Framers and small galleries keep asking us for a picture light: a mains lamp that fixes to the wall above a framed picture, holds a slim light out in front of it and shines back onto the canvas. Most of their pictures are 70 to 100 cm wide. Plan on 20,000 a year at a factory cost of €25 or less, with a polished brass look. Seen from in front, with the light on the picture, there should be no screws and no bare light source.

The lit opening should be at least 550 mm long, giving 500 lm or more of warm white. Keep the lamp under 750 mm long and 135 mm high, and within 250 mm of the wall however the light is turned. The light itself should be no thicker than 30 mm, and whatever sits on the wall no bigger than 200 x 70 x 30 mm. Total weight under 1 kg, as it often hangs on plasterboard. The light has to turn through at least 90 degrees by hand, stay where it's left, and never wind up its wires. People will grab it while straightening the picture, so 40 N straight down at its middle mustn't bend anything.

It runs on 230 V with earth, in dry rooms, to EN 60598. The house cable is 3 x 1.5 mm², about 9 mm over the sheath, and comes straight out of the wall. The electrician works alone with ordinary 4 mm screws and 6 mm plugs, and shouldn't have to hold the lamp up while connecting that cable. We're a lamp factory, mostly sheet metal and small turned parts. Our finishing line takes nothing longer than 750 mm, and the people on the benches can't be setting anything by feel.

# The design

**What the use asks for**

Three cases size the lamp. A 40 N pull at the middle of the head bends everything back to the wall. The head's own weight, about 0.41 kg with its centre 18 mm from the hinge axis, tries to turn it: 0.41 × 9.81 × 0.018 = 0.07 N m. And the wires must survive every turn of the head.

**Design decisions**

1. **The mains stays on the wall.** A 15 W driver measures 84 x 26 x 17 mm. It can't enter a round head under 30 mm thick, and mains in the head would need an earth across a moving friction joint. So the driver, switch and terminals sit in a 180 x 50 x 25 mm box, and only isolated 24 V DC at 0.5 A goes to the head.

2. **Two arms, with the hinge between them.** One central 6 mm arm would see 428 MPa under the 40 N pull, so it would have to grow to about 8 mm. It would also put friction and wires into the same joint. Two arms 36 mm apart hold a short barrel at both ends: the left joint makes the friction and the right one passes the leads.

3. **Arms of 6 x 1 mm steel tube.** A pulled head swings until it hangs below the hinge, 182 mm in front of the arm's foot. Each arm then sees 20 N × 182 mm / 17.0 mm³ = 214 MPa, against a yield of 355 MPa. A 5 x 1 mm tube would reach 341 MPa. The 4 mm bore takes the 2.6 mm sleeve over the leads. The arms rise from the box's top and arch over, which leaves its front plain.

4. **Friction set by sizes.** A clamp screw would have to be adjusted by feel. Instead, a shoulder screw is tightened until it seats, and five disc springs under its head press the left knuckle on the centre one with about 200 N. At a friction coefficient of 0.15 that gives 200 × 0.15 × (4.2 + 2.1 mm) = 0.19 N m, over twice what the head needs. The stack is squeezed by 5 × 0.14 = 0.7 mm, so 0.05 mm of wear costs only about 7% of the squeeze.

5. **Wires through the hinge axis.** The right knuckle has a hollow spigot with a 3.5 mm bore and a rounded mouth. Laid with the head at mid travel, the leads twist 55 degrees each way. A 2 mm pin in the centre knuckle runs in a track in the left one and ends the travel at 110 degrees. At the upper stop the saddle is still 0.49 mm from the arms.

6. **A rolled steel head tube, plated.** Solid brass strip costs several times as much as steel, and the cost aim speaks against it. The tube is 25.4 mm across and 672 mm long, which the finishing line accepts. Its wall is 0.6 mm; 1 mm would add about 130 g and take the lamp past 1 kg. The blank's long edges become the edges of the 620 mm light slot, so only a 26 mm ring at each end needs welding and dressing.

7. **Light and heat.** Fifty-six LEDs at 11 mm pitch make a row 605 mm long between the end LEDs, behind the slot: eight strings of seven on 24 V. An aluminium reflector carries the board and spreads its heat. 12 W over 0.043 m² of tube at about 10 W/m²K suggests a 28 K rise. The polycarbonate diffuser is 1.5 mm shorter than the reflector, since it grows about 1.3 mm when warm.

8. **One clamp for the head.** A hollow M6 x 0.75 nipple brazed into the centre knuckle passes through saddle, tube and an inner washer to one nut. The saddle is hollowed for the tube over 42 mm and for the barrel over 20 mm, and keeps them parallel.

9. **The wall plate goes up first.** Keyholes in the box would leave the electrician wiring with the lamp in his hands. Instead, a separate bracket carries the terminal block. He screws it up, connects the house cable, pushes in the lamp's plug, and lowers the lamp from at least 6 mm above onto a hook and two lugs. Two M3 screws lock it from below. Their heads and the earth screw's stand 2 to 3 mm below the box and would show from in front, so the cover's front runs on 7 mm below the box and folds back up to it. This lip hides them even from an eye 2 m away and 0.4 m lower.

10. **A 2 mm tray takes the load.** The 0.8 mm cover is only a skin. The arms clamp through it to a steel tray, whose tabs pull on the hook while its foot bears on the plate. The wall screws sit 38 mm up the plate, so the 40 N pull puts 40 × 196 / 38 / 2 = 103 N on each.

**Making, at 20,000 a year**

- Cover, bracket and tray: progressive dies, each in one thickness with true bend radii. The cover's lip is folded round a 2 mm blade, and its open ends let the plating baths drain. The bracket is of galvanised strip and the tray is zinc plated.
- Head tube: pierced flat, rolled, end rings welded.
- Arms: cut and CNC bent, with straight ends for brazing.
- Collars, knuckles, nipple, end plug and caps: turned, with cross holes where needed.
- Saddle: zinc die casting with 2 degrees of draft.
- Reflector, saddle washer and diffuser: extruded and cut to length.
- LED board: 1 mm FR4, etched, with its parts placed and reflowed.
- Visible steel and zinc parts: polished and brass plated.
- Bought: driver, rocker switch, plug-in terminal block, shoulder screw, disc springs, grommets, studs and fasteners.

**Assembly**

1. Braze a collar and an end knuckle to each arm, and the nipple to the centre knuckle. Plate them, then press in the stop pin.
2. Join the left arm to the centre knuckle with springs and shoulder screw.
3. Push the bush into the right collar and draw the sleeved leads through the arm. Press in the end plug, draw the leads on through the centre knuckle, push the spigot home and fit the keeper screw, with a driver set for torque and angle.
4. Add saddle and tube, then washer, nut and strain relief through the light slot.
5. Slide in the reflector with board and diffuser, plug in the leads, and screw on the caps.
6. Join cover and tray with the earth screw, then bolt the arms to both; fit switch and driver.
7. Fit studs, grommet and terminal block to the bracket.

**Check against the brief**

- Lit opening 550 mm: met, 620 mm.
- 500 lm, warm white: to be tested.
- Length 750 mm: met, 680 mm.
- Height 135 mm: met, 124 mm from the cover's lip to the top of the arms.
- Within 250 mm of the wall: met. About 202 mm as aimed, 221 mm at the lower stop.
- Light 30 mm thick: met, 27 mm over the cap screws.
- Wall part 200 x 70 x 30 mm: met, 180 x 64 x 26.5 mm including collars and lip.
- Under 1 kg: likely, but not shown. The pieces add up to about 0.92 kg with wall fixings, and the leads add some 20 g, so the margin is small. Sheet tolerances and the driver's assumed 55 g eat into it; a lamp must be weighed.
- Turn of 90 degrees without winding up the wires: met, 110 degrees between stops. How many turns the leads last is to be tested.
- Stays put: to be tested. The sum above gives 0.19 N m against 0.07. With everything against us (weak springs, a slack stack and a coefficient of 0.10) the hinge may hold only about 0.09 N m against 0.07.
- 40 N at the middle: arms met at 214 MPa, or 236 with the head's own 4 N, against 355; the hold of the plugs in plasterboard is to be tested, and if they slip the bracket needs more wall screws. Tray and bracket aren't shown to stay straight: their bending has to be worked out, above all the bracket's between hook and wall screws, as DX51D has no guaranteed yield.
- No screws or bare light source from in front: met but for the hinge screw. Its head ends 0.1 mm outside the left knuckle and shows from the lamp's left, so the knuckle must be made longer at that end, to sink and cap it; a deeper recess alone would break into the arm's socket. With the light on the picture the source is hidden, and the cover's lip reaches 3.9 mm lower than the lowest screw heads under the box. Turned fully down, the slot points 37 degrees into the room and the diffuser shows.
- No holding the lamp while connecting the house cable: met. One hand holds it only while the plug goes in.
- Polished brass look: met, except for the nickel-plated screw and plug in the hinge's ends, the black rocker switch and the galvanised lugs under the box. The screw's cap and the plug need a brass finish, and the buyer has yet to be asked about switch and lugs.
- House cable, 4 mm screws and 6 mm plugs: met. The grommet's bore is 10 mm and the terminals take 1.5 mm².
- Finishing line, 750 mm: met. The longest plated piece is the 672 mm tube.
- Nothing set by feel: met. The hinge screw seats on its shoulder and the lamp nuts have set torques. The keeper screw has no seat, so its driver is set to turn it to the groove's floor at 0.05 N m and then back by 135 degrees: 0.4 mm × 135 / 360 = 0.15 mm of play. It is 2.5 mm long and ends about 0.5 mm under the barrel's surface; a 3 mm screw at the long end of its tolerance would stand out and lift the saddle.
- 230 V with earth: met. Bracket, cover and tray are earthed, and the head runs on isolated 24 V.
- EN 60598: to be tested, including finger access.
- €25: not costed. Plated steel, the short welds, stamped box parts and bought electrics serve it. Parts, plating and hand work have to be priced before release.

Two weak spots remain. A pull at one end of the head works on a 340 mm lever, and about 14 N there is estimated to load the arms as hard as 40 N at the middle. This stays open: the buyer must say what pull the ends should bear, and a harder one takes stronger arms. Threading the leads is hand work, and their plug can be crimped on only afterwards.

design.py (build123d, millimetres) builds the pieces and their assembly, and ends with product, the parts list, where each made piece names the folder of its shop programs. Its other words: bodies: what moves as one, the first standing still; joins: how the copies of a body hold; joints: a tree, each at 0 in the pose drawn; holds_by: the pair that keeps a setting, or hand, or load; flexible: thin and springy; stops: copies that meet at the end of a range; cables: drawn only; order: each copy with the way it comes from, and how far; show: about six seconds of the product at work; stands: false if it is held, hung or bolted down; mounted: what a wall, door or bench holds; yearly: how many are made in a year; spec: the ratings, loads, sizes and flows of such a product. Part 1 of 2:

FILE: design.py
"""LED picture light: wall box, two arched arms and a tube head on a friction hinge."""
from math import cos, degrees, radians, sin, tan

from build123d import *


# Wall box; its back is y = 0, and heights count from its underside
BOX_L, BOX_H, BOX_D = 180, 50, 25
COVER_T, COVER_R = 0.8, 0.5
LIP_H, LIP_D = 7, 3.6  # the front's fold below the box hides the screw heads
CORNER_GAP = 0.2  # folded corners keep a hairline seam and a relief
M3, M3_CORE, M3_PITCH, M3_HOLE = 3, 2.5, 0.5, 3.4
M2, M2_PITCH, M2_HOLE = 2, 0.4, 2.4
SCREW_X, SCREW_Y, EARTH_Y = 18, -9, -13  # cover screws and earth screw, from below
SWITCH_X = -57
BEZEL = (15, 10.5, 1.5)
SWITCH_HOLE = (13.6, 9)  # standard opening of the 15 x 10.5 miniature rocker
SWITCH_DEPTH, SWITCH_TAG, SWITCH_PITCH, SWITCH_BARB = 10, 5, 5, 0.4
ROCKER_L, ROCKER_W, ROCKER_THROW = 11, 6.5, 24

# Gear tray and what it carries; its tabs stand wide of the collar nuts, so that a spanner swings between them
TRAY_W, TRAY_T, TRAY_R = 88, 2, 3
TRAY_Y = COVER_T + 0.2 - BOX_D
TAB_W, TAB_Z, WAIST_Z, SHOULDER_Z = 14, 40.5, 29, 42
FOOT_W, FOOT_Y, NOSE_W = 52, -2, 16  # the foot's nose bears on the bracket
FOOT_Z, BOSS_H = COVER_T + TRAY_T, 1.2  # extruded collars for the cover screws
GEAR_Z, TONGUE_W = 21.5, 12
DRIVER_X, DRIVER_SIZE = 35, (84, 26, 17)  # 15 W unit that holds the board at 0.5 A
DRIVER_HOLES, EAR_W, EAR_T = 94, 9, 2
TONGUE_X = DRIVER_X + DRIVER_HOLES / 2 + 5
DRIVER_STUDS = [(DRIVER_X + s * DRIVER_HOLES / 2, GEAR_Z) for s in (-1, 1)]
TAG_T, TAG_L = 0.6, 10

# Wall bracket; the lamp is offered 6 to 10 high and let down, its tabs behind the hook and its foot on the two lugs
BRACKET_LEFT, BRACKET_RIGHT, BRACKET_H = 2 - BOX_L / 2, 68, 47  # shuts the mains end of the box
BRACKET_T, BRACKET_R, SLIT, LIFT = 1.5, 1.5, 2, 8
HOOK_W, JOGGLE_Z, JOGGLE_ANGLE, JOGGLE = TRAY_W + 4, 34, 45, TRAY_T + BRACKET_T
HOOK_LAND, FLARE_ANGLE, FLARE_L = 3.8, 25, 2
LUG_W, LUG_D, LUG_PLAY, LUG_SLOT = 14, 14, 1.5, (7, 4)  # the slots allow more than the lugs' play in the cover
HEEL_Z = COVER_T + BRACKET_R
WALL_X, WALL_Z, WALL_SLOT = 58, 38, (10, 4.5)
INLET, INLET_D, CABLE_BORE = (-73, 24), 13, 10  # passes the sheath of 3 x 1.5 house cable
EMBOSS_D, EMBOSS_H = 19, 2  # keeps the grommet off the wall
BLOCK_X, BLOCK_Z, BLOCK_SIZE, POLE_PITCH = -49, 22, (16, 22, 13), 8
MAINS_PLUG_L, POLE_D, POLE_L = 12, 3.2, 4
BLOCK_STUDS = [(BLOCK_X, BLOCK_Z + s * POLE_PITCH / 2) for s in (-1, 1)]
EARTH_STUD = (-82, 41)

# Arms; in S355 they bear 40 N at the head's middle, or 14 N at its tip, at 0.6 of yield
ARM_X, ARM_D = 18, 6
ARM_WALL = 1
ARM_RISE, KNEE_R, KNEE_ANGLE, BOW_R, BOW_ANGLE, ARM_RUN = 32, 32, 90, 185, 45, 27
COLLAR_D, COLLAR_H = 13, 7
SOCKET_D, SOCKET_H = 6.1, 5  # braze socket
STUB_D, STUB_PITCH, STUB_L, STUB_HOLE = 8, 1, 9.5, 8.4  # M8 x 1 lamp thread
RELIEF_D, RELIEF_W = 6.6, 2
DUCT_D = ARM_D - 2 * ARM_WALL
EDGE = 0.5

# Hinge: the left knuckle turns on a seated shoulder screw, whose springs press it on the centre one; the leads pass the right one
BARREL_D, KNUCKLE_L, SEAM = 11.5, 15, 0.2
SHOULDER_X = ARM_X - KNUCKLE_L / 2
SLEEVE_END = SHOULDER_X - SEAM
JOURNAL_D, SPIGOT_D, WIRE_BORE = 7.5, 7.46, 3.5
WIRE_SPIGOT, END_PLAY = 6.4, 0.4
SOCKET_SEAT = 2.4  # from the hinge axis to the ends of arms and nipple
VENT_D = 2.5  # lets the plating baths run through the left arm
ELBOW_D, ELBOW_END, ELBOW_MOUTH = 5.5, -2.5, 5  # wide enough for the leads to touch no drilled corner
BELL_R, LEAD_R = 0.8, 4  # the rounded mouths that the leads pass, and their bends
SPRINGS, SPRING_FREE, SQUEEZE = 5, 0.6, 0.14  # 200 N on the greased faces hold 0.19 N m against the head's 0.07
SPRING = (4.2, 8, 0.4, SPRING_FREE - SQUEEZE)  # disc spring: bore, outside, thickness, fitted height
RECESS_D, RECESS_DEPTH = 8.3, 3.7
PIVOT_BORE, PIVOT_D, PIVOT_L, PIVOT_THREAD = 4, 3.96, 16, 5  # the screw's 4 f9 shoulder and its M3 end
PIVOT_SEAT = PIVOT_L - (KNUCKLE_L - RECESS_DEPTH + SPRINGS * SPRING[3])
PLUG_BORE, PLUG_BORE_DEPTH, PLUG_L, FUNNEL = 6, 11, 4, 118
PLUG_D = PLUG_BORE + 0.06  # knurled
KEEPER_X, KEEPER_L, KEEPER_GAP = 6.5, 2.5, 0.15  # M2 set screw that keeps the right knuckle in and clamps nothing
GROOVE_D, GROOVE_W = 5.1, 2.4
AIM = 20

# A pin in the centre knuckle runs in a track in the left one, and ends the tilt before saddle or tube meet the arms
TILT_UP, TILT_DOWN = 3, 107
PIN_D, PIN_L, PIN_OUT, PIN_R, PIN_HOLE = 2, 6, 2, 3.85, 4.5
TRACK_W, TRACK_DEPTH = 2.2, 2.3
TRACK_PLAY = degrees((TRACK_W - PIN_D) / 2 / PIN_R)
TRACK_START, TRACK_ARC = 180 + BOW_ANGLE + AIM - TILT_UP + TRACK_PLAY, TILT_UP + TILT_DOWN - 2 * TRACK_PLAY

# Head; its own z runs from the tube's axis out through the light slot
HEAD_L, TUBE_D, CAP_T, HEAD_OFFSET = 680, 25.4, 4, 20
TUBE_L = HEAD_L - 2 * CAP_T
TUBE_WALL = 0.6
TUBE_BORE = TUBE_D - 2 * TUBE_WALL
SLOT_L, SLOT_ANGLE, SLOT_R = 620, 80, 3
CAP_SPIGOT_D, CAP_SPIGOT_L, CAP_BORE, CAP_HOLLOW = TUBE_BORE - 0.25, 6, 19, 8.5
CAP_SCREW_IN, CAP_SCREW_ANGLE = 3, 40  # from the tube's end, and up from the slot, on the wall side
CAP_SEAM = 0.3
NIPPLE_D, NIPPLE_PITCH, NIPPLE_L, NIPPLE_THREAD, NIPPLE_HOLE = 6, 0.75, 14.5, 7.5, 6.3  # M6 x 0.75 lamp thread
SADDLE_L, SADDLE_W, SADDLE_TOP, DRAFT = 42, 10.5, 1.5, 2
CRADLE_L, CRADLE_H, WING_ANGLE = 20, 3.5, 56
SADDLE_Z = 7.1  # its parting, from the hinge axis
PAD_W, PAD_Z = 12, -9  # saddle washer
REFLECTOR_L = TUBE_L - 2 * CAP_SPIGOT_L - 1
REFLECTOR_R, REFLECTOR_T, PLAY = TUBE_BORE / 2 - 0.25, 1, 0.3
WING_Y, WING_Z, WING_KNEE = 7.3, 5, 3.3
BOARD_L, BOARD_W, BOARD_T, BOARD_Z = 650, 12, 1, 1
STRINGS, LEDS_IN_STRING, LED_PITCH, VOLTS = 8, 7, 11, 24
FEED_X, FEED_Y = -319.5, 1  # JST PH socket, its mouth toward the left cap
DIFFUSER_L = REFLECTOR_L - 1.5  # it grows 1.3 when warm
DIFFUSER_R, DIFFUSER_T, DIFFUSER_ANGLE = 11.2, 1, 100

# Standard fasteners
NUT_M3, NUT_M6, NUT_M8 = (M3, 5.5, 2.4), (NIPPLE_D, 10, 5.2), (STUB_D, 11, 4)  # on the hollow threads 2.5 and 5 N m
LOCK_M3, LOCK_M8 = (3.2, 6, 0.4), (8.2, 14, 0.8)
COVER_SCREW, EARTH_SCREW, CAP_SCREW = (M3, 6, 5.6, 2.4), (M3, 8, 5.7, 1.65), (M2, 3, 4, 1.6)
PIVOT_HEAD = (7, 1.5)
WALL_SCREW, WALL_PLUG = (4, 40, 8, 3), (3, 6, 30)
LONG_STUD, SHORT_STUD = 18, 8
SLEEVING_D = 2.6
COLLAR_BUSH, LEAD_GRIP = (3, DUCT_D, 6), (SLEEVING_D, WIRE_BORE, 5)

UP = (Align.CENTER, Align.CENTER, Align.MIN)
DOWN = (Align.CENTER, Align.CENTER, Align.MAX)
ABOVE, BELOW = (Align.CENTER, Align.MIN), (Align.CENTER, Align.MAX)
SIDES, FLIP = (-1, 1), Rot(180, 0, 0)

# Turned outlines as (radius, z)
COLLAR = [(STUB_D / 2 - 0.7, -STUB_L), (STUB_D / 2, 0.7 - STUB_L), (STUB_D / 2, 0), (COLLAR_D / 2, 0),
          (COLLAR_D / 2, COLLAR_H - EDGE), (COLLAR_D / 2 - EDGE, COLLAR_H)]
PLUG = [(PLUG_D / 2 - 0.3, -PLUG_L), (PLUG_D / 2, 0.7 - PLUG_L), (PLUG_D / 2, 0)]
CAP = [(CAP_SPIGOT_D / 2 - 0.4, -CAP_SPIGOT_L), (CAP_SPIGOT_D / 2, 1 - CAP_SPIGOT_L), (CAP_SPIGOT_D / 2, 0),
       (TUBE_D / 2 - CAP_SEAM, 0), (TUBE_D / 2, CAP_SEAM), (TUBE_D / 2, CAP_T - EDGE), (TUBE_D / 2 - EDGE, CAP_T)]
KNUCKLE = [(BARREL_D / 2, 0), (BARREL_D / 2, KNUCKLE_L - EDGE), (BARREL_D / 2 - EDGE, KNUCKLE_L)]
SPIGOT = [(SPIGOT_D / 2 - 0.3, -WIRE_SPIGOT), (SPIGOT_D / 2, 0.3 - WIRE_SPIGOT), (SPIGOT_D / 2, 0)]


def turned(outline):
    with BuildPart() as body:
        with BuildSketch(Plane.XZ):
            Polygon((0, outline[0][1]), *outline, (0, outline[-1][1]), align=None)
        revolve(axis=Axis.Z)
    return body.part


def make_cover():
    bend = COVER_R + COVER_T
    with BuildPart() as cover:
        # Front, top and bottom; the front runs on below the box and folds back up to the bottom
        front, lip = COVER_T - BOX_D, LIP_D - BOX_D
        outer = [(-BOX_D, BOX_H), (-BOX_D, -LIP_H), (lip, -LIP_H), (lip - COVER_T, COVER_T)]
        inner = [(front, BOX_H - COVER_T), (front, COVER_T - LIP_H), (lip - COVER_T, COVER_T - LIP_H), (lip, 0)]
        with BuildSketch(Plane.YZ) as section:
            Polygon((0, BOX_H), *outer[:3], inner[3], (0, 0), (0, COVER_T), outer[3],
                    inner[2], inner[1], inner[0], (0, BOX_H - COVER_T), align=None)
            for radius, corners in ((bend, outer), (COVER_R, inner)):
                fillet([v for v in section.vertices()
                        if any(abs(v.X - y) + abs(v.Y - z) < 0.01 for y, z in corners)], radius)
        extrude(amount=BOX_L / 2 - bend, both=True)
        # Top and bottom run on over the edges of the ends
        for z, depth in ((COVER_T, BOX_D - LIP_D - COVER_R), (BOX_H, BOX_D - bend)):
            with Locations((0, -depth / 2, z)):
                Box(BOX_L, depth, COVER_T, align=DOWN)
        # Ends
        with BuildSketch(Plane.XY.offset(BOX_H / 2)):
            RectangleRounded(BOX_L, 2 * BOX_D, bend)
            RectangleRounded(BOX_L - 2 * COVER_T, 2 * (BOX_D - COVER_T), COVER_R, mode=Mode.SUBTRACT)
            Rectangle(BOX_L, BOX_D, align=BELOW, mode=Mode.INTERSECT)
        extrude(amount=BOX_H / 2 - bend, both=True)
        with Locations((0, (bend - BOX_D) / 2, BOX_H / 2)), GridLocations(BOX_L - COVER_T, 0, 2, 1):
            Box(COVER_T, BOX_D - bend, BOX_H - 2 * (COVER_T + CORNER_GAP))
        with BuildSketch(Plane.XY.offset(BOX_H)):
            with Locations((0, -BOX_D / 2)), GridLocations(2 * ARM_X, 0, 2, 1):
                Circle(STUB_HOLE / 2)
            with Locations((SWITCH_X, -BOX_D / 2)):
                Rectangle(*SWITCH_HOLE)
        extrude(amount=-COVER_T, mode=Mode.SUBTRACT)
        # Notches for the bracket's lugs, and the earth screw's hole
        with BuildSketch():
            with GridLocations(2 * SCREW_X, 0, 2, 1):
                RectangleRounded(LUG_W + 2 * LUG_PLAY, 2 * LUG_D + LUG_PLAY, LUG_PLAY)
            with Locations((0, EARTH_Y)):
                Circle(M3_HOLE / 2)
        extrude(amount=COVER_T, mode=Mode.SUBTRACT)
    return cover.part


def make_gear_tray():  # takes the arms' load to the bracket and carries the driver
    bend, height = TRAY_R + TRAY_T, BOX_H - 2 * COVER_T
    with BuildPart() as tray:
        with BuildSketch(Plane.YZ):
            with Locations((TRAY_Y / 2, BOX_H / 2)):
                RectangleRounded(-TRAY_Y, height, bend)
                RectangleRounded(-TRAY_Y - 2 * TRAY_T, height - 2 * TRAY_T, TRAY_R, mode=Mode.SUBTRACT)
            Rectangle(2 * bend, TAB_Z, align=ABOVE, mode=Mode.SUBTRACT)
        extrude(amount=TRAY_W / 2, both=True)
        # Two tabs are left at the back, and the web narrows to the foot
        with Locations((0, 0, BOX_H)):
            Box(TRAY_W - 2 * TAB_W, 2 * bend, BOX_H, mode=Mode.SUBTRACT)
        with BuildSketch(Plane.XZ.offset(bend)):
            Polygon((FOOT_W / 2, 0), (TRAY_W / 2, 0), (TRAY_W / 2, SHOULDER_Z), (FOOT_W / 2, WAIST_Z), align=None)
            mirror(about=Plane.YZ)
        extrude(amount=BOX_D, mode=Mode.SUBTRACT)
        with BuildSketch(Plane.XY.offset(COVER_T)), Locations((0, -bend)):
            Rectangle(FOOT_W, bend + FOOT_Y, align=ABOVE)
            Rectangle(NOSE_W, bend, align=ABOVE)
        extrude(amount=TRAY_T)
        # Tongue for the driver's far ear
        with BuildSketch(Plane.XZ.offset(-TRAY_Y)), Locations((0, GEAR_Z)):
            Rectangle(TONGUE_X, TONGUE_W, align=(Align.MIN, Align.CENTER))
        extrude(amount=-TRAY_T)
        with BuildSketch(Plane.XZ.offset(-TRAY_Y)), Locations(*DRIVER_STUDS):
            Circle(M3 / 2)
        extrude(amount=-TRAY_T, mode=Mode.SUBTRACT)
        with Locations((0, -BOX_D / 2, BOX_H - COVER_T)), GridLocations(2 * ARM_X, 0, 2, 1):
            Hole(STUB_HOLE / 2, TRAY_T)
        with Locations((0, SCREW_Y, FOOT_Z + BOSS_H)), GridLocations(2 * SCREW_X, 0, 2, 1):
            Cylinder((M3 + TRAY_T) / 2, BOSS_H, align=DOWN)
            Hole(M3 / 2, BOSS_H + TRAY_T)
        with Locations((0, EARTH_Y, FOOT_Z)):
            Hole(M3_HOLE / 2, TRAY_T)
    return tray.part


def joggle_flat():
    """Length of the slope between the two lower bends of the hook."""
    a = radians(JOGGLE_ANGLE)
    return (JOGGLE - (2 * BRACKET_R + BRACKET_T) * (1 - cos(a))) / sin(a)


def make_wall_bracket():  # its face is the box's back, y = 0
    mid, r = BRACKET_T / 2, BRACKET_R + BRACKET_T / 2
    with BuildPart() as bracket:
        with BuildSketch(Plane.XZ):
            with Locations((BRACKET_LEFT, 0)):
                Rectangle(BRACKET_RIGHT - BRACKET_LEFT, BRACKET_H, align=Align.MIN)
            # Hook and lugs are slit free
            with Locations((0, JOGGLE_Z - SLIT)):
                Rectangle(HOOK_W + 2 * SLIT, BRACKET_H, align=ABOVE, mode=Mode.SUBTRACT)
                Rectangle(HOOK_W, SLIT, align=ABOVE)
            with Locations((0, HEEL_Z + SLIT)), GridLocations(2 * SCREW_X, 0, 2, 1):
                Rectangle(LUG_W + 2 * SLIT, BRACKET_H, align=BELOW, mode=Mode.SUBTRACT)
                Rectangle(LUG_W, SLIT, align=BELOW)
            # One slot lies level, and the upright one levels the lamp
            for side, angle in zip(SIDES, (0, 90)):
                with Locations((side * WALL_X, WALL_Z)):
                    SlotOverall(*WALL_SLOT, rotation=angle, mode=Mode.SUBTRACT)
            with Locations(EARTH_STUD, *BLOCK_STUDS):
                Circle(M3 / 2, mode=Mode.SUBTRACT)
        extrude(amount=-BRACKET_T)
        with BuildSketch(Plane.YZ):
            with BuildLine():
                out = JernArc((mid, JOGGLE_Z), (0, 1), r, JOGGLE_ANGLE)
                slope = Line(out @ 1, out @ 1 + (out % 1) * joggle_flat())
                back = JernArc(slope @ 1, slope % 1, r, -JOGGLE_ANGLE)
                land = Line(back @ 1, back @ 1 + (0, HOOK_LAND))
                flare = JernArc(land @ 1, land % 1, r, FLARE_ANGLE)
                Line(flare @ 1, flare @ 1 + (flare % 1) * FLARE_L)
            trace(line_width=BRACKET_T)
        extrude(amount=HOOK_W / 2, both=True)
        with BuildSketch(*[Plane.YZ.offset(s * SCREW_X) for s in SIDES]):
            with BuildLine():
                heel = JernArc((mid, HEEL_Z), (0, -1), r, -90)
                Line(heel @ 1, (-LUG_D, HEEL_Z - r))
            trace(line_width=BRACKET_T)
        extrude(amount=LUG_W / 2, both=True)
        with BuildSketch(Plane.XY.offset(COVER_T)), Locations((0, SCREW_Y)), GridLocations(2 * SCREW_X, 0, 2, 1):
            SlotOverall(*LUG_SLOT)
        extrude(amount=-BRACKET_T, mode=Mode.SUBTRACT)
        with Locations(Rot(90, 0, 0) * Pos(*INLET)):
            Cone(EMBOSS_D / 2 + EMBOSS_H, EMBOSS_D / 2, EMBOSS_H, align=UP)
            with Locations((0, 0, -BRACKET_T)):
                Cone(EMBOSS_D / 2 + EMBOSS_H, EMBOSS_D / 2, EMBOSS_H, align=UP, mode=Mode.SUBTRACT)
            Hole(INLET_D / 2)
    return bracket.part


def arm_path():
    """Centre line of an arm, over the top of the box."""
    with BuildLine() as path:
        post = Line((0, COLLAR_H - SOCKET_H), (0, ARM_RISE))
        knee = JernArc(post @ 1, post % 1, KNEE_R, KNEE_ANGLE)
        bow = JernArc(knee @ 1, knee % 1, BOW_R, BOW_ANGLE)
        Line(bow @ 1, bow @ 1 + (bow % 1) * (ARM_RUN - SOCKET_SEAT))
    return Plane.YZ * path.wire()


ARM_PATH = arm_path()


def make_arm():
    with BuildPart() as arm:
        with BuildSketch(Plane.XY.offset(COLLAR_H - SOCKET_H)):
            Circle(ARM_D / 2)
            Circle(DUCT_D / 2, mode=Mode.SUBTRACT)
        sweep(path=ARM_PATH)
        with Locations(Plane(ARM_PATH @ 1, z_dir=ARM_PATH % 1)):
            Cone(DUCT_D / 2 - EDGE, DUCT_D / 2 + EDGE, 2 * EDGE, align=DOWN, mode=Mode.SUBTRACT)
    return arm.part


def make_collar():
    with BuildPart() as collar:
        add(turned(COLLAR))
        with BuildSketch():
            Circle(STUB_D / 2)
            Circle(RELIEF_D / 2, mode=Mode.SUBTRACT)
        extrude(amount=-RELIEF_W, mode=Mode.SUBTRACT)
        with Locations((0, 0, COLLAR_H)):
            Hole(SOCKET_D / 2, SOCKET_H)
        with Locations(Pos(0, 0, -STUB_L) * FLIP):
            CounterSinkHole(DUCT_D / 2, DUCT_D / 2 + EDGE, None, 90)
    return collar.part


def end_knuckle(outline):
    with BuildPart() as knuckle:
        add(turned(outline))
        with BuildSketch(Plane.YZ.offset(SOCKET_SEAT)), Locations((0, KNUCKLE_L / 2)):
            Circle(SOCKET_D / 2)
        extrude(amount=BARREL_D, mode=Mode.SUBTRACT)
    return knuckle.part


def mouth(part, z):
    """The edge of the wire duct in the end face at that height."""
    return part.edges().filter_by_position(Axis.Z, z - 0.01, z + 0.01).sort_by(SortBy.LENGTH)[0]


def make_friction_knuckle():
    with BuildPart() as knuckle:
        add(end_knuckle(KNUCKLE))
        with Locations((0, 0, KNUCKLE_L)):
            CounterBoreHole(PIVOT_BORE / 2, RECESS_D / 2, RECESS_DEPTH)
        with Locations(Plane((0, 0, KNUCKLE_L / 2), z_dir=(1, 0, 0))):
            Cylinder(VENT_D / 2, SOCKET_SEAT, align=UP, mode=Mode.SUBTRACT)
        with BuildSketch():
            with BuildLine(mode=Mode.PRIVATE):
                track = CenterArc((0, 0), PIN_R, TRACK_START, TRACK_ARC)
            SlotArc(track, TRACK_W)
        extrude(amount=TRACK_DEPTH, mode=Mode.SUBTRACT)
    return knuckle.part


def make_wire_knuckle():
    with BuildPart() as knuckle:
        add(end_knuckle(SPIGOT + KNUCKLE))
        with Locations((0, 0, KNUCKLE_L - PLUG_BORE_DEPTH)):
            CounterSinkHole(WIRE_BORE / 2, PLUG_BORE / 2, None, FUNNEL)
        fillet(mouth(knuckle, -WIRE_SPIGOT), BELL_R)
        # The keeper screw's tip runs in this groove
        with BuildSketch(Plane.XY.offset(KEEPER_X - SHOULDER_X)):
            Circle(JOURNAL_D / 2)
            Circle(GROOVE_D / 2, mode=Mode.SUBTRACT)
        extrude(amount=GROOVE_W / 2, both=True, mode=Mode.SUBTRACT)
    return knuckle.part

def make_centre_knuckle():
    with BuildPart() as sleeve:
        with Locations((0, 0, SLEEVE_END)):
            Cylinder(BARREL_D / 2, SLEEVE_END + SHOULDER_X, align=DOWN)
            CounterSinkHole(JOURNAL_D / 2, (JOURNAL_D + EDGE) / 2, WIRE_SPIGOT + END_PLAY - SEAM, 90)
            Hole(ELBOW_D / 2, SLEEVE_END - ELBOW_END)
        with Locations(Pos(0, 0, -SHOULDER_X) * FLIP):
            CounterSinkHole(PIVOT_BORE / 2, (PIVOT_BORE + EDGE) / 2, PIVOT_SEAT, 90)
            Hole(M3 / 2)
            with Locations((-PIN_R, 0)):
                Hole(PIN_D / 2, PIN_HOLE)
        with Locations(Plane.YZ.offset(BARREL_D / 2)):
            CounterBoreHole(ELBOW_MOUTH / 2, SOCKET_D / 2, BARREL_D / 2 - SOCKET_SEAT, BARREL_D / 2)
            with Locations((0, KEEPER_X)):
                Hole(M2 / 2, BARREL_D / 2)
    return sleeve.part


def make_end_plug():
    return turned(PLUG)


def make_nipple():
    with BuildPart() as nipple:
        Cylinder(NIPPLE_D / 2, NIPPLE_L, align=UP)
        chamfer(nipple.edges().sort_by(Axis.Z)[0], EDGE)
        chamfer(nipple.edges().sort_by(Axis.Z)[-1], EDGE / 2)
        with Locations(FLIP):
            CounterSinkHole(WIRE_BORE / 2, (WIRE_BORE + EDGE) / 2, None, 90)
        fillet(mouth(nipple, NIPPLE_L), BELL_R)
    return nipple.part

def make_saddle():  # keeps tube and barrel parallel
    half = SADDLE_W / 2
    with BuildPart() as saddle:
        with BuildSketch():
            Rectangle(SADDLE_L, SADDLE_W)
        extrude(amount=SADDLE_TOP, taper=DRAFT)
        # The wings back the tube, and clear the end knuckles and the arms
        with BuildSketch(Plane.YZ):
            Polygon((-half, 0), (0, -half / tan(radians(WING_ANGLE))), (half, 0), align=None)
            with Locations((0, -SADDLE_Z)):
                Circle(BARREL_D / 2 + PLAY, mode=Mode.SUBTRACT)
        extrude(amount=SADDLE_L / 2, both=True)
        with BuildSketch():
            Rectangle(CRADLE_L, SADDLE_W)
        extrude(amount=-CRADLE_H, taper=DRAFT)
        with BuildSketch(Plane.YZ):
            with Locations((0, HEAD_OFFSET - SADDLE_Z)):
                Circle(TUBE_D / 2)
            with Locations((0, -SADDLE_Z)):
                Circle(BARREL_D / 2)
        extrude(amount=SADDLE_L, both=True, mode=Mode.SUBTRACT)
        for way in (Pos(), FLIP):
            with Locations(way):
                Cone(NIPPLE_HOLE / 2, NIPPLE_HOLE / 2 + CRADLE_H * tan(radians(DRAFT)), CRADLE_H, align=UP, mode=Mode.SUBTRACT)
    return saddle.part


def make_saddle_washer():  # seats the nut and keys the reflector
    with BuildPart() as pad:
        with BuildSketch(Plane.YZ) as section:
            Circle(TUBE_BORE / 2)
            with Locations((0, PAD_Z)):
                Rectangle(PAD_W, TUBE_D, align=BELOW, mode=Mode.INTERSECT)
            fillet(section.vertices(), 0.4)
        extrude(amount=SADDLE_L / 2, both=True)
        Hole(NIPPLE_HOLE / 2)
    return pad.part


def make_head_tube():
    with BuildPart() as tube:
        with BuildSketch(Plane.YZ):
            Circle(TUBE_D / 2)
            Circle(TUBE_BORE / 2, mode=Mode.SUBTRACT)
        extrude(amount=TUBE_L / 2, both=True)
        with BuildSketch(Plane.YZ):
            Polygon((0, 0), *[(-s * TUBE_D * tan(radians(SLOT_ANGLE / 2)), TUBE_D) for s in SIDES], align=None)
        extrude(amount=SLOT_L / 2, both=True, mode=Mode.SUBTRACT)
        fillet(tube.edges().group_by(SortBy.LENGTH)[0], SLOT_R)
        Cylinder(NIPPLE_HOLE / 2, TUBE_D, align=DOWN, mode=Mode.SUBTRACT)
        with Locations(Rot(CAP_SCREW_ANGLE, 0, 0)), GridLocations(TUBE_L - 2 * CAP_SCREW_IN, 0, 2, 1):
            Cylinder(M2_HOLE / 2, TUBE_D, align=UP, mode=Mode.SUBTRACT)
    return tube.part


def make_end_cap():
    with BuildPart() as cap:
        add(turned(CAP))
        with Locations((0, 0, -CAP_SPIGOT_L)):
            Cylinder(CAP_BORE / 2, CAP_HOLLOW, align=UP, mode=Mode.SUBTRACT)
        with Locations(Plane((0, 0, -CAP_SCREW_IN), z_dir=(1, 0, 0))):
            Cylinder(M2 / 2, TUBE_D, align=UP, mode=Mode.SUBTRACT)
    return cap.part


def diffuser_section(play=0):
    with BuildSketch() as section:
        with BuildLine(mode=Mode.PRIVATE):
            arc = CenterArc((0, 0), DIFFUSER_R + play, 90 - DIFFUSER_ANGLE / 2, DIFFUSER_ANGLE)
        SlotArc(arc, DIFFUSER_T + 2 * play)
    return section.sketch


def make_reflector():  # carries the board and spreads its heat
    t, seat = REFLECTOR_T, BOARD_W / 2 + PLAY
    with BuildPart() as reflector:
        with BuildSketch(Plane.YZ) as section:
            # Legs lie along the tube, on either side of the saddle washer
            with Locations((0, BOARD_Z)):
                Rectangle(TUBE_D, TUBE_D, align=BELOW)
                Rectangle(PAD_W + 2 * PLAY, TUBE_D, align=BELOW, mode=Mode.SUBTRACT)
            Circle(REFLECTOR_R - t, mode=Mode.SUBTRACT)
            with Locations((0, BOARD_Z)):
                Rectangle(TUBE_D, t, align=BELOW)
            # Wings, open over the board's seat and grooved for the diffuser
            Polygon((seat, BOARD_Z), (seat + t, BOARD_Z), (seat + t, WING_KNEE), (WING_Y + t, WING_Z),
                    (TUBE_D, WING_Z), (WING_Y, TUBE_D), (WING_Y, WING_Z), (seat, WING_KNEE), align=None)
            mirror(about=Plane.YZ)
            Circle(REFLECTOR_R, mode=Mode.INTERSECT)
            add(diffuser_section(PLAY), mode=Mode.SUBTRACT)
            seats = section.vertices().group_by(Axis.Y)[-3]
            fillet([v for v in section.vertices() if v not in seats], 0.3)
        extrude(amount=REFLECTOR_L / 2, both=True)
    return reflector.part


def make_diffuser():
    with BuildPart() as diffuser:
        with BuildSketch(Plane.YZ):
            add(diffuser_section())
        extrude(amount=DIFFUSER_L / 2, both=True)
    return diffuser.part


def make_led_board():
    with BuildPart() as board:
        Box(BOARD_L, BOARD_W, BOARD_T, align=UP)
    return board.part


# Bought parts
def make_switch():
    with BuildPart() as switch:
        Box(*BEZEL, align=UP)
        chamfer(switch.edges().group_by(Axis.Z)[-1], EDGE)
        Box(*SWITCH_HOLE, SWITCH_DEPTH, align=DOWN)
        # Snap wings
        with BuildSketch(Plane.XZ), Locations((0, -COVER_T)):
            Trapezoid(SWITCH_HOLE[0] + 2 * SWITCH_BARB, 4, 80, rotation=180, align=ABOVE)
        extrude(amount=2, both=True)
        Box(ROCKER_L + 1, ROCKER_W + 0.2, 8, mode=Mode.SUBTRACT)
        Cylinder(0.85, ROCKER_W + 1.6, rotation=(90, 0, 0), mode=Mode.SUBTRACT)
        with Locations((0, 0, -SWITCH_DEPTH)), GridLocations(SWITCH_PITCH, 0, 2, 1):
            Box(0.6, 3.6, SWITCH_TAG, align=DOWN)
    return switch.part


def make_rocker():
    half = ROCKER_L / 2
    with BuildPart() as rocker:
        with BuildSketch(Plane.XZ):
            with BuildLine():
                Polyline((-half, 2.5), (-half, -1.5), (half, -1.5), (half, 2.5))
                ThreePointArc((half, 2.5), (0, 2), (-half, 2.5))
            make_face()
        extrude(amount=ROCKER_W / 2, both=True)
        Cylinder(0.8, ROCKER_W + 1.4, rotation=(90, 0, 0))
    return rocker.part


def make_driver():
    with BuildPart() as driver:
        Box(*DRIVER_SIZE, align=UP)
        fillet(driver.edges().filter_by(Axis.Z), 2)
        with BuildSketch():
            SlotCenterToCenter(DRIVER_HOLES, EAR_W)
            with GridLocations(DRIVER_HOLES, 0, 2, 1):
                Circle(M3_HOLE / 2, mode=Mode.SUBTRACT)
        extrude(amount=EAR_T)
    return driver.part


def make_terminal_block():
    length, _, height = BLOCK_SIZE
    with BuildPart() as block:
        Box(*BLOCK_SIZE, align=UP)
        with GridLocations(0, POLE_PITCH, 1, 2):
            Hole(1.6)
        with Locations((-length / 4, 0, height)), GridLocations(0, POLE_PITCH, 1, 3):
            Hole(1.8, 3)
        with Locations((0, 0, height / 2)), GridLocations(length, POLE_PITCH, 2, 3):
            Cylinder(POLE_D / 2, 2 * POLE_L + 1, rotation=(0, 90, 0), mode=Mode.SUBTRACT)
    return block.part


def make_mains_plug():
    _, width, height = BLOCK_SIZE
    with BuildPart() as plug:
        Box(MAINS_PLUG_L, width, height - 2, align=(Align.MIN, Align.CENTER, Align.CENTER))
        with GridLocations(0, POLE_PITCH, 1, 3):
            Cylinder(POLE_D / 2, 2 * POLE_L, rotation=(0, 90, 0))
            with Locations((MAINS_PLUG_L, 0)):
                Cylinder(POLE_D / 2, 2 * POLE_L, rotation=(0, 90, 0), mode=Mode.SUBTRACT)
    return plug.part


def make_grommet():
    with BuildPart() as grommet:
        with Locations((0, 0, -0.75), (0, 0, BRACKET_T + 0.75)):
            Cylinder(INLET_D / 2 + 2, 1.5)
        fillet(grommet.edges().filter_by(GeomType.CIRCLE), EDGE)
        Cylinder(INLET_D / 2, BRACKET_T, align=UP)
        Hole(CABLE_BORE / 2)
    return grommet.part


def make_ring_tag():
    with BuildPart() as tag:
        with BuildSketch():
            Circle(3)
            Rectangle(TAG_L, 2.4, align=(Align.MIN, Align.CENTER))
            Circle(1.6, mode=Mode.SUBTRACT)
        extrude(amount=TAG_T)
        with BuildSketch(Plane.YZ.offset(TAG_L)), Locations((0, 1.6)):
            Circle(1.5)
        extrude(amount=-5)
    return tag.part


def make_ring(bore, outside, height):
    with BuildPart() as ring:
        Cylinder(outside / 2, height, align=UP)
        Hole(bore / 2)
    return ring.part


def make_bush(bore, outside, length):
    with BuildPart() as bush:
        Cylinder(outside / 2 + 1, 0.6, align=UP)
        Cylinder(outside / 2, length, align=DOWN)
        Hole(bore / 2)
    return bush.part


def make_disc_spring(bore, outside, thickness, height):
    with BuildPart() as spring:
        with BuildSketch(Plane.XZ):
            Polygon((bore / 2, height / 2), (bore / 2, height / 2 - thickness),
                    (outside / 2, -height / 2), (outside / 2, thickness - height / 2), align=None)
        revolve(axis=Axis.Z)
    return spring.part


def make_nut(d, flats, height):
    with BuildPart() as nut:
        with BuildSketch():
            RegularPolygon(flats / 2, 6, major_radius=False)
            Circle(d / 2, mode=Mode.SUBTRACT)
        extrude(amount=height)
    return nut.part


def make_screw(d, length, head_d, head_h):
    with BuildPart() as screw:
        Cylinder(head_d / 2, head_h, align=UP)
        fillet(screw.edges().sort_by(Axis.Z)[-1], head_h / 2)
        Cylinder(d / 2, length, align=DOWN)
        with Locations((0, 0, head_h)), PolarLocations(0, 2, angular_range=180):
            Box(d, d / 5, head_h, mode=Mode.SUBTRACT)
    return screw.part


def make_socket_screw(d, length, head_d, head_h, edge):
    with BuildPart() as screw:
        Cylinder(head_d / 2, head_h, align=UP)
        fillet(screw.edges().sort_by(Axis.Z)[-1], edge)
        Cylinder(d / 2, length, align=DOWN)
        with BuildSketch(Plane.XY.offset(head_h)):
            RegularPolygon(1, 6, major_radius=False)
        extrude(amount=-d / 3, mode=Mode.SUBTRACT)
    return screw.part


def make_shoulder_screw():
    with BuildPart() as screw:
        add(make_socket_screw(PIVOT_D, PIVOT_L, *PIVOT_HEAD, EDGE))
        with Locations((0, 0, -PIVOT_L)):
            Cylinder(M3 / 2, PIVOT_THREAD, align=DOWN)
    return screw.part


def make_set_screw():
    with BuildPart() as screw:
        Cylinder(M2 / 2, KEEPER_L, align=DOWN)
    return screw.part


def make_pin(d, length):
    with BuildPart() as pin:
        Cylinder(d / 2, length, align=UP)
        chamfer(pin.edges().filter_by(GeomType.CIRCLE), d / 10)
    return pin.part


# Places
BOX = Pos(0, 0, LIP_H)
TOP = BOX * Pos(0, -BOX_D / 2, BOX_H)
CEILING = TOP * Pos(0, 0, -COVER_T - TRAY_T) * FLIP
PLATE = BOX * Rot(90, 0, 0)
TERMINALS, GROMMET = PLATE * Pos(BLOCK_X, BLOCK_Z), PLATE * Pos(*INLET, EMBOSS_H - BRACKET_T)
EARTHS = [BOX * Pos(0, EARTH_Y, FOOT_Z) * Rot(0, 0, 180), PLATE * Pos(*EARTH_STUD)]
SWITCH = TOP * Pos(SWITCH_X, 0, 0)
HINGE = TOP.position + ARM_PATH @ 1 + (ARM_PATH % 1) * SOCKET_SEAT
BARREL = Pos(HINGE) * Rot(-90 - AIM, 0, 0)
HEAD = BARREL * Pos(0, 0, HEAD_OFFSET)
CAPS = [HEAD * Rot(CAP_SCREW_ANGLE, 0, 0) * Plane((s * TUBE_L / 2, 0, 0), x_dir=(0, 0, 1), z_dir=(s, 0, 0)).location for s in SIDES]
SLEEVE = BARREL * Plane((0, 0, 0), x_dir=(0, 0, 1), z_dir=(1, 0, 0)).location
LEFT_END, RIGHT_END = [Plane(HINGE + (s * SHOULDER_X, 0, 0), x_dir=-(ARM_PATH % 1), z_dir=(s, 0, 0)).location for s in SIDES]
SCREW_HEAD = LEFT_END * Pos(0, 0, KNUCKLE_L - RECESS_DEPTH + SPRINGS * SPRING[3])


def on_tray(x, z):
    """A place on the tray's web; its z points to the wall and its y down."""
    return BOX * Pos(x, TRAY_Y + TRAY_T, z) * Rot(-90, 0, 0)


SUPPLY = on_tray(DRIVER_X, GEAR_Z)


def via(place, point, way, body="frame"):
    """A point of a lead and its direction there, given in the coordinates of a place."""
    at = (place * Pos(point)).position
    return [body, list(at), list(((place * Pos(Vector(point) + way)).position - at).normalized())]


def pole(side, row, way):
    """A mouth of the block, on the left, or of its plug; rows 1, 0 and -1 are live, earth and neutral."""
    x = BLOCK_SIZE[0] / 2 + MAINS_PLUG_L * (side > 0) - 3
    return via(TERMINALS, (side * x, row * POLE_PITCH, BLOCK_SIZE[2] / 2), (way, 0, 0))


def house_core(row):
    """A core of the house cable, from the end of its sheath to the block; it lies still while the lamp is hung."""
    return [via(GROMMET, (2.4 * (row == 0) - 1, 1.6 * row, 4), (0, 0, 1)),
            via(GROMMET, (5, 6 * row - 1.5, 9), (1, row / 2, 0)), pole(-1, row, 1)]


def slack(row, depth):
    """A lead from the plug, with the loop that lets it be plugged in before the lamp is hung."""
    # Each is 120 long and folds once more than is drawn
    x, turn = BLOCK_SIZE[0] / 2 + MAINS_PLUG_L + 8 + 3 * row, -1 if row > 0 else 1
    return [pole(1, row, 1), via(TERMINALS, (x, row * POLE_PITCH + 4 * turn, 5), (0, turn, 0)),
            via(TERMINALS, (x, 13 * turn, depth / 2 + 2), (0, 0, 1)), via(TERMINALS, (x, 6 * turn, depth), (0, -turn, 0))]


def duct(offset):
    """The way through the right collar, arm and knuckle and out of the nipple."""
    foot = TOP * Pos(ARM_X, 0, 0)
    stations = [*[i / 16 for i in range(16)], 1 - (LEAD_R - SOCKET_SEAT) / ARM_PATH.length]
    return [via(foot, (0, offset, -STUB_L), (0, 0, 1)),
            *[via(foot, ARM_PATH @ u + (ARM_PATH % u).cross(Vector(offset, 0, 0)), ARM_PATH % u) for u in stations],
            *[via(BARREL, (x, -offset, 0), (-1, 0, 0)) for x in (ARM_X - LEAD_R, LEAD_R)],
            *[via(BARREL, (0, -offset, z), (0, 0, 1), "head") for z in (LEAD_R, SOCKET_SEAT + NIPPLE_L)]]


def output_lead(s):
    """A 24 V lead: from the driver through the duct, and round the reflector's end to the board's socket."""
    end, over, z = DRIVER_SIZE[0] / 2, -DRIVER_SIZE[1] / 2 - 1, 10 - s
    behind, socket = BOARD_Z - REFLECTOR_T - 1, BOARD_Z + BOARD_T + 2.5
    return [via(SUPPLY, (end, -8, z), (1, 0, 0)), via(SUPPLY, (end + 4, -11.5, z), (0, -1, 0)),
            via(SUPPLY, (end, over, z), (-1, 0, 0)), via(SUPPLY, (ARM_X - DRIVER_X + 5, over, z), (-1, 0, 0)),
            *duct(-s / 2), via(HEAD, (-3, s, behind), (-1, 0, 0), "head"),
            # 40 mm of slack lie behind the reflector, and the plug is crimped on after threading; neither is drawn
            via(HEAD, (-REFLECTOR_L / 2, s * FEED_Y, behind), (-1, 0, 0), "head"),
            via(HEAD, (-REFLECTOR_L / 2 - 5, s * FEED_Y, BOARD_Z + BOARD_T), (0, 0, 1), "head"),
            *[via(HEAD, (x, s * FEED_Y, socket), (1, 0, 0), "head") for x in (-REFLECTOR_L / 2, FEED_X - 4)]]


def leads():
    live_in, neutral_in = [via(SUPPLY, (-DRIVER_SIZE[0] / 2, y, 11), (1, 0, 0)) for y in (-9, 9)]
    # The switch's tags are sleeved with heat-shrink tube, which isn't drawn
    tags = [via(SWITCH, (s * SWITCH_PITCH / 2, -1, 1.5 - SWITCH_DEPTH - SWITCH_TAG), (0, s, 0)) for s in SIDES]
    lamp_earth, bracket_earth = [via(at, (TAG_L, 0, LOCK_M3[2] + 1.6), (s, 0, 0)) for s, at in zip(SIDES, EARTHS)]
    return [
        (9, "grey", [via(GROMMET, (0, 0, z), (0, 0, 1)) for z in (-8, 5)]),
        # Earth cores are green and yellow
        *[(2.6, colour, house_core(row)) for row, colour in ((1, "brown"), (0, "green"), (-1, "blue"))],
        (2, "green", [bracket_earth, via(TERMINALS, (-16, 13, 4), (0, -1, 0)), via(TERMINALS, (-13, 3, 4), (1, -1, 0)), pole(-1, 0, 1)]),
        (2, "brown", [*slack(1, 14), via(TERMINALS, (22, 11, 18), (-1, 0, 0)), via(TERMINALS, (0, 13, 18), (-1, 0, 0)), tags[1]]),
        (2, "brown", [tags[0], via(TERMINALS, (-5, 16, 21), (1, 0, 0)), via(TERMINALS, (28, 15, 18), (1, 0, 0)), live_in]),
        (2, "blue", [*slack(-1, 16), via(TERMINALS, (28, -7, 16), (1, -1, 0)), neutral_in]),
        (2, "green", [*slack(0, 11), via(TERMINALS, (27, -10, 11), (0, -1, 0)), lamp_earth]),
        # PTFE insulated, and laid with the head at mid tilt, so that they twist 55 degrees each way
        (1, "red", output_lead(1)), (1, "black", output_lead(-1)),
        (SLEEVING_D, "white", duct(0)),
    ]


if __name__ == "__main__":
    assembly = Compound(children=[
        BOX * make_wall_bracket(),  # Wall bracket-1
        BOX * make_cover(),  # Cover-1
        BOX * make_gear_tray(),  # Gear tray-1
        *[TOP * Pos(s * ARM_X, 0, 0) * make_collar() for s in SIDES],  # Collar
        *[TOP * Pos(s * ARM_X, 0, 0) * make_arm() for s in SIDES],  # Arm
        LEFT_END * make_friction_knuckle(),  # Friction knuckle-1
        RIGHT_END * make_wire_knuckle(),  # Wire knuckle-1
        RIGHT_END * Pos(0, 0, KNUCKLE_L) * make_end_plug(),  # End plug-1
        SLEEVE * make_centre_knuckle(),  # Centre knuckle-1
        SCREW_HEAD * make_shoulder_screw(),  # Friction screw-1
        *[SCREW_HEAD * Pos(0, 0, -(n + 0.5) * SPRING[3]) * Rot(180 * n, 0, 0) * make_disc_spring(*SPRING) for n in range(SPRINGS)],  # Disc spring
        SLEEVE * Pos(-PIN_R, 0, -SHOULDER_X - PIN_OUT) * make_pin(PIN_D, PIN_L),  # Stop pin-1
        BARREL * Pos(KEEPER_X, 0, GROOVE_D / 2 + KEEPER_GAP + KEEPER_L) * make_set_screw(),  # Keeper screw-1
        BARREL * Pos(0, 0, SOCKET_SEAT + NIPPLE_L) * FLIP * make_nipple(),  # Nipple-1
        BARREL * Pos(0, 0, SADDLE_Z) * make_saddle(),  # Saddle-1
        HEAD * make_head_tube(),  # Head tube-1
        HEAD * make_saddle_washer(),  # Saddle washer-1
        HEAD * Pos(0, 0, PAD_Z) * make_nut(*NUT_M6),  # Nipple nut-1
        HEAD * make_reflector(),  # Reflector-1
        HEAD * Pos(0, 0, BOARD_Z) * make_led_board(),  # LED board-1
        HEAD * make_diffuser(),  # Diffuser-1
        *[at * make_end_cap() for at in CAPS],  # End cap
        *[at * Pos(TUBE_D / 2, 0, -CAP_SCREW_IN) * Rot(0, 90, 0) * make_screw(*CAP_SCREW) for at in CAPS],  # Cap screw
        *[CEILING * Pos(s * ARM_X, 0, 0) * make_ring(*LOCK_M8) for s in SIDES],  # Collar washer
        *[CEILING * Pos(s * ARM_X, 0, LOCK_M8[2]) * make_nut(*NUT_M8) for s in SIDES],  # Collar nut
        TOP * Pos(ARM_X, 0, -STUB_L) * FLIP * make_bush(*COLLAR_BUSH),  # Collar bush-1
        BARREL * Pos(0, 0, SOCKET_SEAT + NIPPLE_L) * make_bush(*LEAD_GRIP),  # Strain relief-1
        SWITCH * make_switch(),  # Switch-1
        SWITCH * Rot(0, -ROCKER_THROW / 2, 0) * make_rocker(),  # Rocker-1
        SUPPLY * make_driver(),  # LED driver-1
        TERMINALS * make_terminal_block(),  # Terminal block-1
        TERMINALS * Pos(BLOCK_SIZE[0] / 2, 0, BLOCK_SIZE[2] / 2) * make_mains_plug(),  # Mains plug-1
        *[PLATE * Pos(*at, -BRACKET_T) * make_pin(M3, LONG_STUD) for at in BLOCK_STUDS],  # Block stud

        *[PLATE * Pos(*at, BLOCK_SIZE[2]) * make_nut(*NUT_M3) for at in BLOCK_STUDS],  # Block nut
        *[on_tray(*at) * Pos(0, 0, -TRAY_T) * make_pin(M3, SHORT_STUD) for at in DRIVER_STUDS],  # Driver stud
        *[on_tray(*at) * Pos(0, 0, EAR_T) * make_nut(*NUT_M3) for at in DRIVER_STUDS],  # Driver nut
        BOX * Pos(0, EARTH_Y, -LOCK_M3[2]) * FLIP * make_socket_screw(*EARTH_SCREW, 1.3),  # Earth screw-1
        EARTHS[1] * Pos(0, 0, -BRACKET_T) * make_pin(M3, SHORT_STUD),  # Earth stud-1
        *[at * make_ring(*LOCK_M3) for at in (*EARTHS, BOX * Pos(0, EARTH_Y) * FLIP)],  # Earth washer
        *[at * Pos(0, 0, LOCK_M3[2]) * make_ring_tag() for at in EARTHS],  # Earth tag
        *[at * Pos(0, 0, LOCK_M3[2] + TAG_T) * make_nut(*NUT_M3) for at in EARTHS],  # Earth nut
        GROMMET * make_grommet(),  # Grommet-1
        *[BOX * Pos(s * SCREW_X, SCREW_Y, COVER_T - BRACKET_T) * FLIP * make_screw(*COVER_SCREW) for s in SIDES],  # Cover screw
        *[PLATE * Pos(s * WALL_X, WALL_Z) * make_screw(*WALL_SCREW) for s in SIDES],  # Wall screw
        *[PLATE * Pos(s * WALL_X, WALL_Z, -BRACKET_T - WALL_PLUG[2]) * make_ring(*WALL_PLUG) for s in SIDES],  # Wall plug
    ])


def both(name):
    return [f"{name}-1", f"{name}-2"]


def put(copies, way, travel):
    return {"put": [copies] if isinstance(copies, str) else copies, "from": list(way), "travel": travel}


def brazed_arm(n, knuckle):
    return [{"put": [f"Arm-{n}"]}, put(f"Collar-{n}", UNDER, 10), put(knuckle, ARM_PATH % 1, 10)]


BEAM = (0, cos(radians(AIM)), -sin(radians(AIM)))

CAP_SCREW_WAY = (0, cos(radians(CAP_SCREW_ANGLE - AIM)), sin(radians(CAP_SCREW_ANGLE - AIM)))
BRACKET_STUDS = [*both("Block stud"), "Earth stud-1"]
ROOM, WALL, OVER, UNDER, LEFT, RIGHT = (0, -1, 0), (0, 1, 0), (0, 0, 1), (0, 0, -1), (-1, 0, 0), (1, 0, 0)
INTO_COVER = [[0, 0, -14], [0, 30, 0]]
BRASS = "polished brass"
ROCKER_SWITCH = {"bought": "miniature snap-in rocker switch 250 V 3 A, 15 x 10.5", "finish": "black plastic", "material": "PA6"}

product = {
    "name": "LED picture light",
    "yearly": 20000,
    "pieces": {
        "Cover": {"folder": "cover", "material": "steel DC01", "finish": BRASS},
        "Wall bracket": {"folder": "wall_bracket", "material": "galvanised steel DX51D", "finish": "zinc steel"},
        "Gear tray": {"folder": "gear_tray", "material": "structural steel S355", "finish": "zinc steel"},  # S355MC strip
        "Arm": {"folder": "arm", "material": "structural steel S355", "finish": BRASS},
        "Collar": {"folder": "collar", "material": "structural steel S355", "finish": BRASS},
        "Friction knuckle": {"folder": "friction_knuckle", "material": "structural steel S355", "finish": BRASS},
        "Wire knuckle": {"folder": "wire_knuckle", "material": "structural steel S355", "finish": BRASS},
        "End plug": {"folder": "end_plug", "material": "brass C360", "finish": "nickel"},
        "Centre knuckle": {"folder": "centre_knuckle", "material": "brass C360", "finish": BRASS},
        "Nipple": {"folder": "nipple", "material": "structural steel S355", "finish": BRASS},
        "Saddle": {"folder": "saddle", "material": "zinc", "finish": BRASS},
        "Saddle washer": {"folder": "saddle_washer", "material": "aluminium 6063-T6", "finish": "aluminium"},
        "Head tube": {"folder": "head_tube", "material": "steel DC01", "finish": BRASS},
        "End cap": {"folder": "end_cap", "material": "free-cutting steel 11SMnPb30", "finish": BRASS},
        "Reflector": {"folder": "reflector", "material": "aluminium 6063-T6", "finish": "aluminium"},
        "Diffuser": {"folder": "diffuser", "material": "PC", "finish": "frosted clear"},
        "LED board": {"folder": "led_board", "material": "FR4", "finish": "white plastic"},  # white solder mask
        "Switch": {**ROCKER_SWITCH, "grams": 2},
        "Rocker": {**ROCKER_SWITCH, "grams": 0.4},
        "LED driver": {"bought": "LED driver 230 V to 24 V DC 15 W, constant current 500 mA, isolated SELV, fused, 84 x 26 x 17 with fixing ears",
                       "finish": "white plastic", "material": "PC V0", "grams": 55},
        "Terminal block": {"bought": "plug-in screw terminal block 3-pole 250 V 10 A 1.5 mm2, socket half",
                           "finish": "white plastic", "material": "PA6 V0", "grams": 7},
        "Mains plug": {"bought": "plug-in screw terminal block 3-pole 250 V 10 A 1.5 mm2, coded plug half",
                       "finish": "white plastic", "material": "PA6 V0", "grams": 5},
        "Grommet": {"bought": "rubber grommet for a 13 mm hole", "finish": "black rubber", "material": "rubber"},
        "Collar bush": {"bought": "push-in sleeve grommet for a 4 mm bore", "finish": "black rubber", "material": "silicone"},
        "Strain relief": {"bought": "push-in strain relief grommet for a 3.5 mm bore", "finish": "black rubber", "material": "silicone"},
        "Disc spring": {"bought": "disc spring washer DIN 2093 A 8 x 4.2 x 0.4, free height 0.6", "material": "spring steel",
                        "finish": "blackened steel", "flexible": True},
        "Friction screw": {"bought": "low-head shoulder screw 4 x 16, M3 x 5", "material": "alloy steel 42CrMo4", "finish": "nickel",
                           "threads": [{"male": True, "d": M3, "pitch": M3_PITCH, "from": [0, 0, -PIVOT_L],
                                        "to": [0, 0, -PIVOT_L - PIVOT_THREAD]}]},
        "Stop pin": {"bought": "ISO2338 2x6"},
        "Cap screw": {"bought": "ISO7045 M2x3", "finish": "brass"},
        "Keeper screw": {"bought": "ISO4026 M2x2.5"},
        "Nipple nut": {"bought": "ISO4032 M6x0.75"},
        "Collar nut": {"bought": "hexagon lamp nut M8 x 1, 11 across flats, 4 high", "material": "free-cutting steel 11SMnPb30",
                       "finish": "zinc steel",
                       "threads": [{"male": False, "d": STUB_D, "pitch": STUB_PITCH, "from": [0, 0, 0], "to": [0, 0, NUT_M8[2]]}]},
        "Collar washer": {"bought": "toothed lock washer DIN 6797 J 8.2", "material": "spring steel", "finish": "zinc steel"},
        "Block stud": {"bought": "STUD M3x18"},
        "Block nut": {"bought": "ISO4032 M3"},
        "Driver stud": {"bought": "STUD M3x8"},
        "Driver nut": {"bought": "ISO4032 M3"},
        "Earth stud": {"bought": "STUD M3x8"},
        # Its toothed washers bite through the cover's lacquer and into the tray; the fitter's screwdriver doesn't fit it
        "Earth screw": {"bought": "ISO7380 M3x8", "finish": "brass"},
        "Earth washer": {"bought": "toothed lock washer DIN 6797 3.2", "material": "spring steel", "finish": "zinc steel"},
        "Earth tag": {"bought": "crimp ring terminal M3", "material": "copper", "finish": "tin"},
        "Earth nut": {"bought": "ISO4032 M3"},
        "Cover screw": {"bought": "ISO7045 M3x6", "finish": "brass"},
        "Wall screw": {"bought": "pan head wood screw 4 x 40", "material": "cold-heading steel C10C", "finish": "zinc steel",
                       "threads": [{"male": True, "d": 4, "pitch": -1.8, "from": [0, 0, -2], "to": [0, 0, -WALL_SCREW[1]]}]},
        "Wall plug": {"bought": "nylon wall plug 6 x 30", "material": "PA6", "finish": "grey plastic"},
    },
    "bodies": {
        "frame": ["Wall bracket-1"],
        "head": ["Centre knuckle-1", "Friction screw-1", "Stop pin-1", "Keeper screw-1", "Nipple-1", "Saddle-1", "Head tube-1",
                 "Saddle washer-1", "Nipple nut-1", "Strain relief-1", "Reflector-1", "LED board-1", "Diffuser-1",
                 *both("End cap"), *both("Cap screw")],
        "rocker": ["Rocker-1"],
    },
    "joins": [
        # Silver-brazed by torch, before plating
        ["Arm-1", "Collar-1", "solder"], ["Arm-1", "Friction knuckle-1", "solder"],
        ["Arm-2", "Collar-2", "solder"], ["Arm-2", "Wire knuckle-1", "solder"],
        ["Nipple-1", "Centre knuckle-1", "solder"],
        ["End plug-1", "Wire knuckle-1", "press"],  # knurled
        ["Stop pin-1", "Centre knuckle-1", "press"],  # m6 in a reamed hole
        ["Mains plug-1", "Terminal block-1", "press"],  # its pins are gripped by the block's contacts
        # Soft, and drawn as squeezed
        ["Collar bush-1", "Collar-2", "press"], ["Strain relief-1", "Nipple-1", "press"],
        # Self-clinching
        *[[stud, "Gear tray-1", "press"] for stud in both("Driver stud")], *[[stud, "Wall bracket-1", "press"] for stud in BRACKET_STUDS],
        ["Switch-1", "Cover-1", "snap"],
        # Screwed with medium thread locker; the friction screw is tightened on its shoulder, to 0.6 N m
        ["Friction screw-1", "Centre knuckle-1", "glue"], ["Keeper screw-1", "Centre knuckle-1", "glue"],
        ["Nipple nut-1", "Nipple-1", "glue"],
        ["LED board-1", "Reflector-1", "glue"],  # pressed down on thermal tape, which isn't drawn
        ["Diffuser-1", "Reflector-1", "glue"],  # only a dab of silicone at mid length, so that it grows freely
    ],
    "joints": [
        {"name": "tilt", "type": "hinge", "on": "frame", "moves": "head", "at": list(HINGE), "axis": RIGHT,
         "range": [-TILT_DOWN, TILT_UP], "holds_by": ["Friction knuckle-1", "Centre knuckle-1"]},
        {"name": "switch", "type": "hinge", "on": "frame", "moves": "rocker", "at": list(SWITCH.position), "axis": WALL,
         "range": [0, ROCKER_THROW], "holds_by": ["Switch-1", "Rocker-1"]},
    ],
    "stops": [{"joint": "tilt", "at": at, "between": ["Stop pin-1", "Friction knuckle-1"]} for at in (-TILT_DOWN, TILT_UP)],
    "cables": [{"d": d, "finish": f"{colour} plastic", "through": points} for d, colour, points in leads()],
